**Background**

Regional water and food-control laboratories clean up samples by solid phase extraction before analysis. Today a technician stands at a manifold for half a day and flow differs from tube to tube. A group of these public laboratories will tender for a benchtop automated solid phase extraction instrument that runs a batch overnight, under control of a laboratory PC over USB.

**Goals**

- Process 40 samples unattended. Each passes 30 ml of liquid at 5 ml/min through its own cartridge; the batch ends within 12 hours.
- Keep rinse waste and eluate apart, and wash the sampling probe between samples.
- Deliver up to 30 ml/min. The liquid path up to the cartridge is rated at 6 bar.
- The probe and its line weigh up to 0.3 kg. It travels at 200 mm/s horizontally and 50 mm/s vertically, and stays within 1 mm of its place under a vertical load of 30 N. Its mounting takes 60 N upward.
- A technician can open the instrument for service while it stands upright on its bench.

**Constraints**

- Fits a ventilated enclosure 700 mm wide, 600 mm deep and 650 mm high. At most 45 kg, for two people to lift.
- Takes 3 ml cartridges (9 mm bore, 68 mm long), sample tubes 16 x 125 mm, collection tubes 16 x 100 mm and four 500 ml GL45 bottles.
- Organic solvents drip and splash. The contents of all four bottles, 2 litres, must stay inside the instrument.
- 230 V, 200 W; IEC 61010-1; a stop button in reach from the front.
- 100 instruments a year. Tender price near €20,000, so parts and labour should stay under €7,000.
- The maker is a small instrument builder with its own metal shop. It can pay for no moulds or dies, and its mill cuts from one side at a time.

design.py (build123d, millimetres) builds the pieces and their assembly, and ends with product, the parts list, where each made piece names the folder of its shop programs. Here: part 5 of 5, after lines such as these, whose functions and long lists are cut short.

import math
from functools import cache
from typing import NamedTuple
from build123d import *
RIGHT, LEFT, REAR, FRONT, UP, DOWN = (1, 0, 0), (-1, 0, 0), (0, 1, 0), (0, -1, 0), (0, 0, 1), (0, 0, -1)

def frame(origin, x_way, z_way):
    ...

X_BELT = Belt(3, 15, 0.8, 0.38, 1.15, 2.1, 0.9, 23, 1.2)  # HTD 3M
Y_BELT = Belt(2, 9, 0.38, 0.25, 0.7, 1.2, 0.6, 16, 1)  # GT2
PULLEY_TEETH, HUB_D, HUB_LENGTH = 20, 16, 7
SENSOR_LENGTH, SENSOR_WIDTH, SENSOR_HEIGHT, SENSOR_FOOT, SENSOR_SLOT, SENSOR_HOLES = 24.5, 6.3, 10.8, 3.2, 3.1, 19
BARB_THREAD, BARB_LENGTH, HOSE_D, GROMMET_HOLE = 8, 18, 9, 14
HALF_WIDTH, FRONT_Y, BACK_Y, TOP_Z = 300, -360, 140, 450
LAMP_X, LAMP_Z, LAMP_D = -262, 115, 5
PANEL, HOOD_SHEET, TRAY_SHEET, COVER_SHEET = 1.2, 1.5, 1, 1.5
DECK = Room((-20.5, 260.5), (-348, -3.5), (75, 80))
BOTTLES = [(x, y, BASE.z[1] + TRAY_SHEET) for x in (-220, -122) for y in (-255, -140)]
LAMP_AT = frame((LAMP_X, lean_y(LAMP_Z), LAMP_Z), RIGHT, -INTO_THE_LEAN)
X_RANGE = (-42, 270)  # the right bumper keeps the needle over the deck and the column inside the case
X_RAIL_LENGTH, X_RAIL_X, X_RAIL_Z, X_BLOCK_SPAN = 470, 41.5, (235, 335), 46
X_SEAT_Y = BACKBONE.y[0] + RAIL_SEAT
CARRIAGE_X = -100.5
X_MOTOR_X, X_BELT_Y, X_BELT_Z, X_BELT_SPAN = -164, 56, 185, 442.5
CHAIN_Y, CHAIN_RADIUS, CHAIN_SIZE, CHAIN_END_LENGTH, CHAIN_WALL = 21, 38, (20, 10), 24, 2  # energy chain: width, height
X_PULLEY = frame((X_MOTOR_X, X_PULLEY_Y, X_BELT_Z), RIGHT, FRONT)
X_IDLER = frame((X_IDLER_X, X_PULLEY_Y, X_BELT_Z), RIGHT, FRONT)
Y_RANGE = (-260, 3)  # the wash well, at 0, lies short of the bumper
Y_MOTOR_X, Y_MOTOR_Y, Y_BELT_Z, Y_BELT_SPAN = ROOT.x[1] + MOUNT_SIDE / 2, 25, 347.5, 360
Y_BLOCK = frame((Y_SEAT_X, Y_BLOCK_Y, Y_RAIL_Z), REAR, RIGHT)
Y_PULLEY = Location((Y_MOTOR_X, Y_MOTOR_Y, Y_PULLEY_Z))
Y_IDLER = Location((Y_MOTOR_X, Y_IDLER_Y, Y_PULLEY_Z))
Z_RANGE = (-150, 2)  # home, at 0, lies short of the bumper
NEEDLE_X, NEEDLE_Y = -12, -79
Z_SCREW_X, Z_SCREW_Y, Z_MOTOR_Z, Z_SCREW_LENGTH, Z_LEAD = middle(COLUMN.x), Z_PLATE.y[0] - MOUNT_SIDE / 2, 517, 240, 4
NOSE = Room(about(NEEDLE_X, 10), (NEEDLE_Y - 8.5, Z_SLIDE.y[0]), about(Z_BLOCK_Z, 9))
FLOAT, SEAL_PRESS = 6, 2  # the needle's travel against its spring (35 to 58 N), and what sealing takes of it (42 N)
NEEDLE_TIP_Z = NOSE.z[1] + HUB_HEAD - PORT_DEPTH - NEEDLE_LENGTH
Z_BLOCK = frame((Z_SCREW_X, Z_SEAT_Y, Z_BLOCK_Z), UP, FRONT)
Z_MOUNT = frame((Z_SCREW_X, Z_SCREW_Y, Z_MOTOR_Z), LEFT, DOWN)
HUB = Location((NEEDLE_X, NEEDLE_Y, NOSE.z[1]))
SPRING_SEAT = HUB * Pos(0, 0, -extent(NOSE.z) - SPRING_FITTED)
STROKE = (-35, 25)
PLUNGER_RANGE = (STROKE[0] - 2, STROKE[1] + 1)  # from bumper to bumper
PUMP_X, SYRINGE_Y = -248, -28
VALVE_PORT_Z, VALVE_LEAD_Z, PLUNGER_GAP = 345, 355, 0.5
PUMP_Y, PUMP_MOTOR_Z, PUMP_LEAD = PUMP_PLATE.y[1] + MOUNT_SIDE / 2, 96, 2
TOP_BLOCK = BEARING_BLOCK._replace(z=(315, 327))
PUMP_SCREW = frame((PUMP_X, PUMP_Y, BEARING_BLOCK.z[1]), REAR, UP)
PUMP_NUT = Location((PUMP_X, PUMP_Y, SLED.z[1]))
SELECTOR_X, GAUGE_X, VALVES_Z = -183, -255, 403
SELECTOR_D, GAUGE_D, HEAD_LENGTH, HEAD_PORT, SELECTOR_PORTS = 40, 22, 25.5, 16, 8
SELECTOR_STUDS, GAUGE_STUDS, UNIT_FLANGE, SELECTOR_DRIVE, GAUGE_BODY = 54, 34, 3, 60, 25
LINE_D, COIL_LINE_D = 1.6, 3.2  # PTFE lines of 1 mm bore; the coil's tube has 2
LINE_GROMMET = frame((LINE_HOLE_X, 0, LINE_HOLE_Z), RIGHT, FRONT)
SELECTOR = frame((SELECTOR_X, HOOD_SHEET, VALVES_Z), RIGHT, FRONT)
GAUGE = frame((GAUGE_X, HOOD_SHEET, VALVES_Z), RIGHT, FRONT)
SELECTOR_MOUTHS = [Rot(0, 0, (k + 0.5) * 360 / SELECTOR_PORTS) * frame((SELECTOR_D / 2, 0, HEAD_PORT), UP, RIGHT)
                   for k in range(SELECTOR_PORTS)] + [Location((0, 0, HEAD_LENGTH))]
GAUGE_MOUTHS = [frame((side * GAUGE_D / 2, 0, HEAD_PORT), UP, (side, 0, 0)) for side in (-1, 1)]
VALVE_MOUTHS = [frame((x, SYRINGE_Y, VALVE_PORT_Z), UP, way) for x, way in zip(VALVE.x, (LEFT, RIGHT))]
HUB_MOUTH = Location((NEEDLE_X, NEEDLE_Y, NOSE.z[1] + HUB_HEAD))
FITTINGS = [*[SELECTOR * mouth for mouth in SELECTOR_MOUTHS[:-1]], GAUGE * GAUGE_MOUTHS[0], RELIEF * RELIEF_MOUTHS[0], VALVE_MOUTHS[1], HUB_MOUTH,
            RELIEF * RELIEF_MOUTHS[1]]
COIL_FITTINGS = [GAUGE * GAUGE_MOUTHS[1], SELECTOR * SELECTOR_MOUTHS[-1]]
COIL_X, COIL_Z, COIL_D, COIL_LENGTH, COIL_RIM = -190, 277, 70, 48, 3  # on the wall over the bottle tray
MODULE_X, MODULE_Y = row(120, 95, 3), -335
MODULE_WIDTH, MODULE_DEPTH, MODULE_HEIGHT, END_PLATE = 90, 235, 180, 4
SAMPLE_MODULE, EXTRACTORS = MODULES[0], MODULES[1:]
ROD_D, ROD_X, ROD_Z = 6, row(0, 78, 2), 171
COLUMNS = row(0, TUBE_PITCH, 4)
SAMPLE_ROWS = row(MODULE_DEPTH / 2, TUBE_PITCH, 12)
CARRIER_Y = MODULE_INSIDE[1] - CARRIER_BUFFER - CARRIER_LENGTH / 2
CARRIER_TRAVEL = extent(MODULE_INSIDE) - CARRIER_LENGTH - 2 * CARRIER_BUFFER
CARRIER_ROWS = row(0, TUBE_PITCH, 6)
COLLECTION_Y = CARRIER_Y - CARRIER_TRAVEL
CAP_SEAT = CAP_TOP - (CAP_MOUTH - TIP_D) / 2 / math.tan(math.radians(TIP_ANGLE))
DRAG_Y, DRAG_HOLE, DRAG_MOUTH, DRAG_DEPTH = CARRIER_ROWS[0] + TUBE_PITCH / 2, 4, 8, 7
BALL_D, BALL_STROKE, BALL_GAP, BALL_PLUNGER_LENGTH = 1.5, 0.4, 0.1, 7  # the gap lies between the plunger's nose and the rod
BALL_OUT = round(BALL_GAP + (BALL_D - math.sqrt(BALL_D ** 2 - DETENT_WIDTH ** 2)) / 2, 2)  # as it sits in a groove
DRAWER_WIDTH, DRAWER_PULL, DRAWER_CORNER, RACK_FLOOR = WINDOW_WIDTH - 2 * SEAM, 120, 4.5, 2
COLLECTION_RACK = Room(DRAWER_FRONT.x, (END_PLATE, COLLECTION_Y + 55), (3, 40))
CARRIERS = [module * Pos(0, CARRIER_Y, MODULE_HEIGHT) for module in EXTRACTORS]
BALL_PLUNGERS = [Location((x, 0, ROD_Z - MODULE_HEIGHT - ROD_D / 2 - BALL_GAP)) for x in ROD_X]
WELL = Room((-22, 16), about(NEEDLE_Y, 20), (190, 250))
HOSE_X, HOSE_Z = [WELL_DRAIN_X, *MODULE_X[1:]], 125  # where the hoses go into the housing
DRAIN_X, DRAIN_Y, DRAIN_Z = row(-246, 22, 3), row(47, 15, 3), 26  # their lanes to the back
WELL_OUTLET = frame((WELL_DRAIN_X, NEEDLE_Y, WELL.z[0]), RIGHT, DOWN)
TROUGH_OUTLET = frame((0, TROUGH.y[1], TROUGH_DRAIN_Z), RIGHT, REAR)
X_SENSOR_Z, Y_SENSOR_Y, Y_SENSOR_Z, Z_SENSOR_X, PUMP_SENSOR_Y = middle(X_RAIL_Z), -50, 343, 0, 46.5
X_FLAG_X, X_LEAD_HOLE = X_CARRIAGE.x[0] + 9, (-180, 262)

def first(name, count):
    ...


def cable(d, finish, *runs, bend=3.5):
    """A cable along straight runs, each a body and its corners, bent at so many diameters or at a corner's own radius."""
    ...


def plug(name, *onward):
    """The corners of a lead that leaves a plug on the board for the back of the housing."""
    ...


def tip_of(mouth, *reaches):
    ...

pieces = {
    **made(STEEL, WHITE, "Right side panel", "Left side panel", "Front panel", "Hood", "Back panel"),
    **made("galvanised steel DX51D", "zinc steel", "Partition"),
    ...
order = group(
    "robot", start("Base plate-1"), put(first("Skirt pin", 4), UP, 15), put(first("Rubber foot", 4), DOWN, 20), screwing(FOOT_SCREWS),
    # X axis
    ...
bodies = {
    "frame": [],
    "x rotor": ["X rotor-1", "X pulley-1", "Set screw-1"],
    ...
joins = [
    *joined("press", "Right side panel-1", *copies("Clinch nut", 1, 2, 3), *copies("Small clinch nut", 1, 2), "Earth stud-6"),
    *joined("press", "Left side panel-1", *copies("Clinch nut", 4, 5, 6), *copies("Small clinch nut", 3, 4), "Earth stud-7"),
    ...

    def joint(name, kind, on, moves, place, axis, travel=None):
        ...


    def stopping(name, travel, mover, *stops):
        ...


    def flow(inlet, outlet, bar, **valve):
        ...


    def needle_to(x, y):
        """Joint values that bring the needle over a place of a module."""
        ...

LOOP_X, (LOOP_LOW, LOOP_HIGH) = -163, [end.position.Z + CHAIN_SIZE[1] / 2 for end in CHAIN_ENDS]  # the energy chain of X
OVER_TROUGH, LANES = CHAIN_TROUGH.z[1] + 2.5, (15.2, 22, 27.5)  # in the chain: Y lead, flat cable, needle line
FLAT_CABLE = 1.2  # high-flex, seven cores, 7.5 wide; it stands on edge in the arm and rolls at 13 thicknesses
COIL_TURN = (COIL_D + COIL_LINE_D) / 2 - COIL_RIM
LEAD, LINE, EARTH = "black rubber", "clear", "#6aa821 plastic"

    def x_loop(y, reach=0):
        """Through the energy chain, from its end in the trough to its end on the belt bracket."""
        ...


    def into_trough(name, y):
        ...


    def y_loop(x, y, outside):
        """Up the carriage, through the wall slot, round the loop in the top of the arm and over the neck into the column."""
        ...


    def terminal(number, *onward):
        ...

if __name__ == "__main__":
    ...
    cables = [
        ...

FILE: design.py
        cable(2.5, EARTH, ("frame", (95, 78, 32), (95, 128, 45), (95, 128, 225), (115, 128, 225), (115, 128, 50), (105, 138, 32))),
        cable(2.5, EARTH, ("frame", (99, 78, 28), (112, 84, 20), (125, 136.3, 20), (262, 136.3, 24), (286, 136.3, 24))),
        cable(2.5, EARTH, ("frame", (41, 78, 28), (33, 86, 28), (33, 136.3, 38), (-270, 136.3, 38), (-287, 136.3, 27))),
        cable(2.5, EARTH, ("frame", (45, 78, 24), (45, 90, 20), (45, 120, 42), (20, 136.3, 42), (-210, 136.3, 42), (-255, 136.3, 80), (-290, 110, 80),
                           (-290, -318, 80), (-150, -318, 80), (-150, -312.3, 143))),
        cable(2.5, EARTH, ("frame", (245, 74.7, 32), (245, 62, 44), (245, 16, 54), (245, 2.8, 44))),
        cable(2.5, EARTH, ("frame", (241, 74.7, 28), (225, 66, 20), (225, 49, 15.3))),
        cable(2.5, "red plastic", ("frame", *terminal(0, *plug("supply", (None, 104, None), (60, 104, 127))))),
        cable(2.5, "black plastic", ("frame", *terminal(3, *plug("supply", (None, 100, None), (60, 100, 99))))),
        cable(4, LEAD, ("frame", *plug("x power", (None, 112, None), (100, 112, 170), (90, 100, 205), (90, 100, 237.5)))),
        cable(3, LEAD, ("frame", *plug("x signal", (None, 104, None), (None, 104, 190), (75, 100, 210), (75, 100, 237.5)))),
        cable(5, LEAD, ("frame", (35, 100, 237.5), (35, 100, X_BELT_Z), (-60, 128, X_BELT_Z), (X_MOTOR_X + 29.7, 128, X_BELT_Z))),
        cable(2.5, LEAD, ("frame", *plug("x home", (None, 108, None), (262, 108, 60), (262, 108, 226), (240, 90, 226), (X_LEAD_HOLE[0], 90, 226),
                                         (X_LEAD_HOLE[0], 94, X_LEAD_HOLE[1]), (X_LEAD_HOLE[0], 64.5, X_LEAD_HOLE[1]), (-180, 64.5, 279)))),
        cable(4, LEAD, into_trough("y", LANES[0]), *x_loop(LANES[0]),
              ("arm", (-36, LANES[0], LOOP_HIGH), (-36, LANES[0], 265), (-36, Y_MOTOR_Y, 293), (Y_MOTOR_X + 22.7, Y_MOTOR_Y, 293))),
        cable(2, LEAD, ("arm", (Y_MOTOR_X + 22.7, Y_MOTOR_Y - 4, 293), (-44, 21, 293), (-44, 13, 305), (-44, 13, 355), (-84, 13, 355), (-92, 13, 360), (-100, 13, 360),
                        (-100, Y_SENSOR_Y, 360, 6), (-100, Y_SENSOR_Y, Y_SENSOR_Z + SENSOR_LENGTH / 2))),
        cable(FLAT_CABLE, LEAD, into_trough("z", LANES[1]), *x_loop(LANES[1]), *y_loop(-42, LANES[1], 0),
              ("column", (-39.8, -55, 430), (-39.8, -55, 503.5), (-36.5, -45, 503.5), (-36.5, -31, 503.5))),
        cable(FLAT_CABLE, LEAD, ("column", (-29.5, -31, 503.5), (-29.5, -39, 503.5), (Z_SCREW_X, -39, 503.5), (Z_SCREW_X, -21.7, 503.5), (Z_SCREW_X, -21.7, 552),
                                 (Z_SCREW_X, -26, 552)), bend=3),
        cable(2, LEAD, ("column", (-33, -31, 503.5), (-33, -68, 503.5), (2, -68, 503.5), (2, -53.5, 503.5))),
        cable(CHAIN_SIZE[1], "black plastic", *x_loop(CHAIN_Y, CHAIN_END_LENGTH / 2)),
        cable(4, LEAD, ("frame", *plug("pump", (None, 120, None), (None, 120, 146), (-230, 120, 146), (-248, 85, 61), (PUMP_X, PUMP_Y + 22.7, 61)))),
        cable(2, LEAD, ("frame", (PUMP_X + 4, PUMP_Y + 22.7, 61), (PUMP_X + 4, 64, 61), (PUMP_X + 4, 64, TOP_BLOCK.z[0] - 6),
                        (PUMP_X + 4, PUMP_SENSOR_Y + 3, TOP_BLOCK.z[0] - 3))),
        cable(3, LEAD, ("frame", *plug("valve", (None, 114, None), (None, 114, 146), (-225, 114, 146), (PUMP_X, 70, 200), (PUMP_X, 70, VALVE_LEAD_Z),
                                       (PUMP_X, 0, VALVE_LEAD_Z)))),
        cable(4, LEAD, ("frame", *plug("selector", (None, 123, None), (None, 123, 140), (-220, 123, 140), (-220, 110, VALVES_Z), (SELECTOR_X, 90, VALVES_Z),
                                       (SELECTOR_X, HOOD_SHEET + SELECTOR_DRIVE, VALVES_Z)))),
        cable(3, LEAD, ("frame", *plug("gauge", (None, 118, None), (176, 118, None), (176, 118, 141), (-236, 118, 141), (GAUGE_X, 60, 380), (GAUGE_X, 60, VALVES_Z),
                                       (GAUGE_X, HOOD_SHEET + GAUGE_BODY, VALVES_Z)))),
        cable(3, LEAD, ("frame", *plug("stop", (None, 113, None), (100, 113, 139), (-288, 113, 139), (-288, 20, 115), (-288, -262.5, 115)))),
        cable(3, LEAD, ("frame", *plug("lamp", (None, 117, None), (105, 117, 135), (-288, 117, 135), (-288, 20, 100), (-288, -322, 100), (LAMP_X, -322, 110),
                                       tip_of(LAMP_AT, -12)[0]))),
        cable(3, LEAD, ("frame", *plug("fan", (None, 128, None), (None, 128, 200), (184, 128, 200), (184, 128, 110), (189, 128, 100)))),
        cable(4, LEAD, ("frame", *plug("usb", (None, 100, None), (254, 100, None), (254, 98, 215), (215, 96, 215), (215, 96, 175), (215, 112.8, 175)))),
        # liquid lines: three solvents to the selector, water to the syringe valve; from there by sensor, coil and selector to the needle
        *[cable(LINE_D, LINE, ("frame", (x, y, z + 6), (x, y, 205), (lane, -58, 235), (lane, -58, 320), *tip_of(mouth, reach, 0)))
          for (x, y, z), lane, mouth, reach in zip(BOTTLES, (-218, -214, -208, -196), (FITTINGS[3], FITTINGS[4], VALVE_MOUTHS[1], FITTINGS[5]), (20, 14, 22, 16))],
        cable(LINE_D, LINE, ("frame", *tip_of(FITTINGS[9], 0, VALVES_Z - FITTINGS[9].position.Z), (-286, SYRINGE_Y, VALVES_Z),
                             *tip_of(GAUGE * GAUGE_MOUTHS[0], 20, 0))),
        cable(LINE_D, LINE, ("frame", *tip_of(FITTINGS[12], 0, 250))),  # from the relief valve into the bottle tray
        cable(COIL_LINE_D, LINE, ("frame", *tip_of(COIL_FITTINGS[0], 0, 20), (COIL_X - COIL_TURN, -10, COIL_Z))),
        cable(COIL_LINE_D, LINE, ("frame", (COIL_X + COIL_TURN, -40, COIL_Z), (COIL_X + COIL_TURN, -40, 305), (SELECTOR_X, -46, 345), *tip_of(COIL_FITTINGS[1], 22, 0))),
        cable(LINE_D, LINE, ("frame", *tip_of(FITTINGS[6], 0, 16), (-169, -56, 330), (-169, -56, 225), *tip_of(LINE_GROMMET, 25, -39.5),
                             (-170, 39.5, 158), (90, 39.5, 158), (90, LANES[2], LOOP_LOW)),
              *x_loop(LANES[2]), *y_loop(-46, LANES[2], 1.4),
              ("column", (-39.5, -45, 412), (-39.5, -66.5, 412), (-39.5, -66.5, 360, 20), (3, -66.5, 360, 20)),
              ("needle", (3, -66.5, 488)), ("probe", (NEEDLE_X, -66.5, 488), (NEEDLE_X, NEEDLE_Y, 488), *tip_of(HUB_MOUTH, 0))),
        # drain hoses: from the wash well and the troughs, through the housing to the waste can
        *[cable(HOSE_D, LINE, ("frame", *head, (x, y, HOSE_Z), (x - 90, y, DRAIN_Z), (out, y, DRAIN_Z), (out, BACK_Y + 25, DRAIN_Z)), bend=3)
          for x, y, out, head in zip(HOSE_X, DRAIN_Y, DRAIN_X, (
              tip_of(WELL_OUTLET, BARB_LENGTH, WELL.z[0] - HOSE_Z),
              *[[*tip_of(module * TROUGH_OUTLET, BARB_LENGTH, 36), (module.position.X, -18, HOSE_Z)] for module in EXTRACTORS]))],
    ]
    DRAG, CARRIER_TOP = needle_to(MODULE_X[1], CARRIER_Y + DRAG_Y), DECK.z[1] + MODULE_HEIGHT - NEEDLE_TIP_Z
    SEATED = round(CARRIER_TOP + CAP_SEAT, 1)
    product = {
        "name": "GOODSPE-2000 automated solid phase extraction robot",
        "yearly": 100,
        "pieces": pieces,
        "bodies": bodies,
        "joins": joins,
        "joints": [
            joint("x", "slide", "frame", "arm", frame((CARRIAGE_X, X_SEAT_Y, X_RAIL_Z[1]), RIGHT, UP), RIGHT, X_RANGE),
            joint("y", "slide", "arm", "column", Y_BLOCK, REAR, Y_RANGE),
            joint("z", "slide", "column", "needle", Z_BLOCK, UP, Z_RANGE),
            joint("float", "slide", "needle", "probe", HUB, UP, (0, FLOAT)),
            joint("plunger", "slide", "frame", "sled", PUMP_NUT, UP, PLUNGER_RANGE),
            joint("selector", "hinge", "frame", "selector", SELECTOR, FRONT, (0, 360 - 360 / SELECTOR_PORTS)),
            joint("x rotor", "hinge", "frame", "x rotor", X_PULLEY, REAR),
            joint("x idler", "hinge", "frame", "x idler", X_IDLER, REAR),
            joint("y rotor", "hinge", "arm", "y rotor", Y_PULLEY, DOWN),
            joint("y idler", "hinge", "arm", "y idler", Y_IDLER, DOWN),
            joint("z rotor", "hinge", "column", "z rotor", Z_MOUNT, DOWN),
            joint("pump rotor", "hinge", "frame", "pump rotor", PUMP_SCREW, DOWN),
            *[{**joint(f"carrier {n}", "slide", "frame", f"carrier {n}", CARRIERS[n - 1] * Pos(ROD_X[0], 0, ROD_Z - MODULE_HEIGHT), REAR, (-CARRIER_TRAVEL, 0)),
               "holds_by": [f"Plunger ball-{2 * n}", f"Carrier rod-{2 * n}"]} for n in (1, 2)],
            *[joint(f"ball {n}", "slide", f"carrier {(n + 1) // 2}", f"ball {n}", place, UP, (-BALL_OUT, round(BALL_STROKE - BALL_OUT, 2)))
              for n, place in enumerate([carrier * seat for carrier in CARRIERS for seat in BALL_PLUNGERS], 1)],
            *[{**joint(f"drawer {n}", "slide", "frame", f"drawer {n}", module * Pos(0, COLLECTION_Y, COLLECTION_RACK.z[0]), REAR, (-DRAWER_PULL, 0)),
               "comes_out": True} for n, module in enumerate(EXTRACTORS, 1)],
        ],
        "stops": [
            *stopping("x", X_RANGE, "X carriage-1", "Bumper-1", "Bumper-2"), *stopping("y", Y_RANGE, "Y carriage-1", "Bumper-3", "Bumper-4"),
            *stopping("z", Z_RANGE, "Z slide-1", "Bumper-5", "Bumper-6"), *stopping("plunger", PLUNGER_RANGE, "Pump sled-1", *first("Pump bumper", 2)),
            *[{"joint": f"carrier {n}", "at": end, "between": [f"Carrier buffer-{buffer}", f"{plate}-{n}"]}
              for n in (1, 2) for end, buffer, plate in ((-CARRIER_TRAVEL, 2 * n - 1, "Module front"), (0, 2 * n, "Module back"))],
            *stopping("float", (0, FLOAT), "Z slide-1", "Needle hub-1", "Spring cup-1"),
            *[{"joint": f"drawer {n}", "at": 0, "between": [f"Drawer front-{n}", f"Module base-{n}"]} for n in (1, 2)],
        ],
        "followers": [{"joint": f"ball {n}", "between": [f"Plunger ball-{n}", f"Carrier rod-{n}"], "toward": 1} for n in (1, 2, 3, 4)],
        "springs": [{"copy": "Needle spring-1", "from": ["probe", list(SPRING_SEAT.position)], "to": ["needle", [NEEDLE_X, NEEDLE_Y, NOSE.z[0]]]}],
        "couples": [
            {"follows": "x rotor", "drive": "x", "ratio": 360 / (PULLEY_TEETH * X_BELT.pitch), "between": ["X pulley-1", "X belt jaw-1"], "belt": "X belt-1"},
            {"follows": "x idler", "drive": "x rotor", "between": ["X idler-1", "X pulley-1"], "belt": "X belt-1"},
            {"follows": "y rotor", "drive": "y", "ratio": 360 / (PULLEY_TEETH * Y_BELT.pitch), "between": ["Y pulley-1", "Y belt jaw-1"], "belt": "Y belt-1"},
            {"follows": "y idler", "drive": "y rotor", "between": ["Y idler-1", "Y pulley-1"], "belt": "Y belt-1"},
            {"follows": "z rotor", "drive": "z", "ratio": 360 / Z_LEAD, "between": ["Z lead screw-1", "Z nut-1"], "unit": True},
            {"follows": "pump rotor", "drive": "plunger", "ratio": 360 / PUMP_LEAD, "between": ["Pump lead screw-1", "Pump nut-1"], "unit": True},
        ],

        "drives": [  # peak: the motor's holding torque through its pulley, or through its screw at 30% efficiency
            {"joint": "x", "by": ["X motor-1", "X rotor-1"], "rated": 60, "peak": 125, "speed": 200},
            {"joint": "y", "by": ["Y motor-1", "Y rotor-1"], "rated": 33, "peak": 65, "speed": 200},
            {"joint": "z", "by": ["Z motor-1", "Z lead screw-1"], "rated": 60, "peak": 200, "speed": 50},
            {"joint": "plunger", "by": ["Pump motor-1", "Pump rotor-1"], "rated": 180, "peak": 390, "speed": 3},
            {"joint": "selector", "by": ["Selector valve-1", "Selector rotor-1"], "rated": 0.6, "peak": 1, "speed": 90},
        ],
        "tools": [{"on": "Needle-1", "at": [NEEDLE_X, NEEDLE_Y, NEEDLE_TIP_Z], "payload_kg": 0.3}],
        "cables": cables,
        "order": order,
        "show": [
            {"move": {**needle_to(MODULE_X[0] + COLUMNS[1], SAMPLE_ROWS[3]), "selector": 180}, "seconds": 0.9},
            {"move": {"z": Z_RANGE[0] + 2}, "seconds": 0.7},
            {"move": {"plunger": STROKE[0]}, "seconds": 0.5},
            {"move": {"z": 0}, "seconds": 0.6},
            {"move": needle_to(MODULE_X[2] + COLUMNS[2], CARRIER_Y + CARRIER_ROWS[2]), "seconds": 0.9},
            {"move": {"z": SEATED}, "seconds": 0.3},
            {"move": {"z": SEATED - SEAL_PRESS, "float": SEAL_PRESS}, "seconds": 0.1},
            {"move": {"plunger": STROKE[1]}, "seconds": 0.6},
            {"move": {"z": SEATED, "float": 0}, "seconds": 0.1},
            {"move": {"z": 0}, "seconds": 0.3},
            {"move": DRAG, "seconds": 0.6},
            {"move": {"z": round(CARRIER_TOP - DRAG_DEPTH, 1)}, "seconds": 0.3},
            {"move": {"y": DRAG["y"] - CARRIER_TRAVEL, "carrier 1": -CARRIER_TRAVEL}, "seconds": 0.9},
            {"move": {"z": 0}, "seconds": 0.3},
        ],
        "spec": {
            "grams": 32000 + 1700,
            "volts": 230, "watts": 200,
            "loads": [{"on": "Needle hub-1", "newtons": 60, "way": list(UP)}],
            "flows": [
                flow(SELECTOR * SELECTOR_MOUTHS[3], SELECTOR * SELECTOR_MOUTHS[-1], 6, open={"selector": 45}, shut={"selector": 22.5}),
                flow(FITTINGS[9], VALVE_MOUTHS[1], 6), flow(*[GAUGE * mouth for mouth in GAUGE_MOUTHS], 6),
                flow(HUB_MOUTH, Location((NEEDLE_X, NEEDLE_Y, NEEDLE_TIP_Z + 1)), 6)],
        },
    }
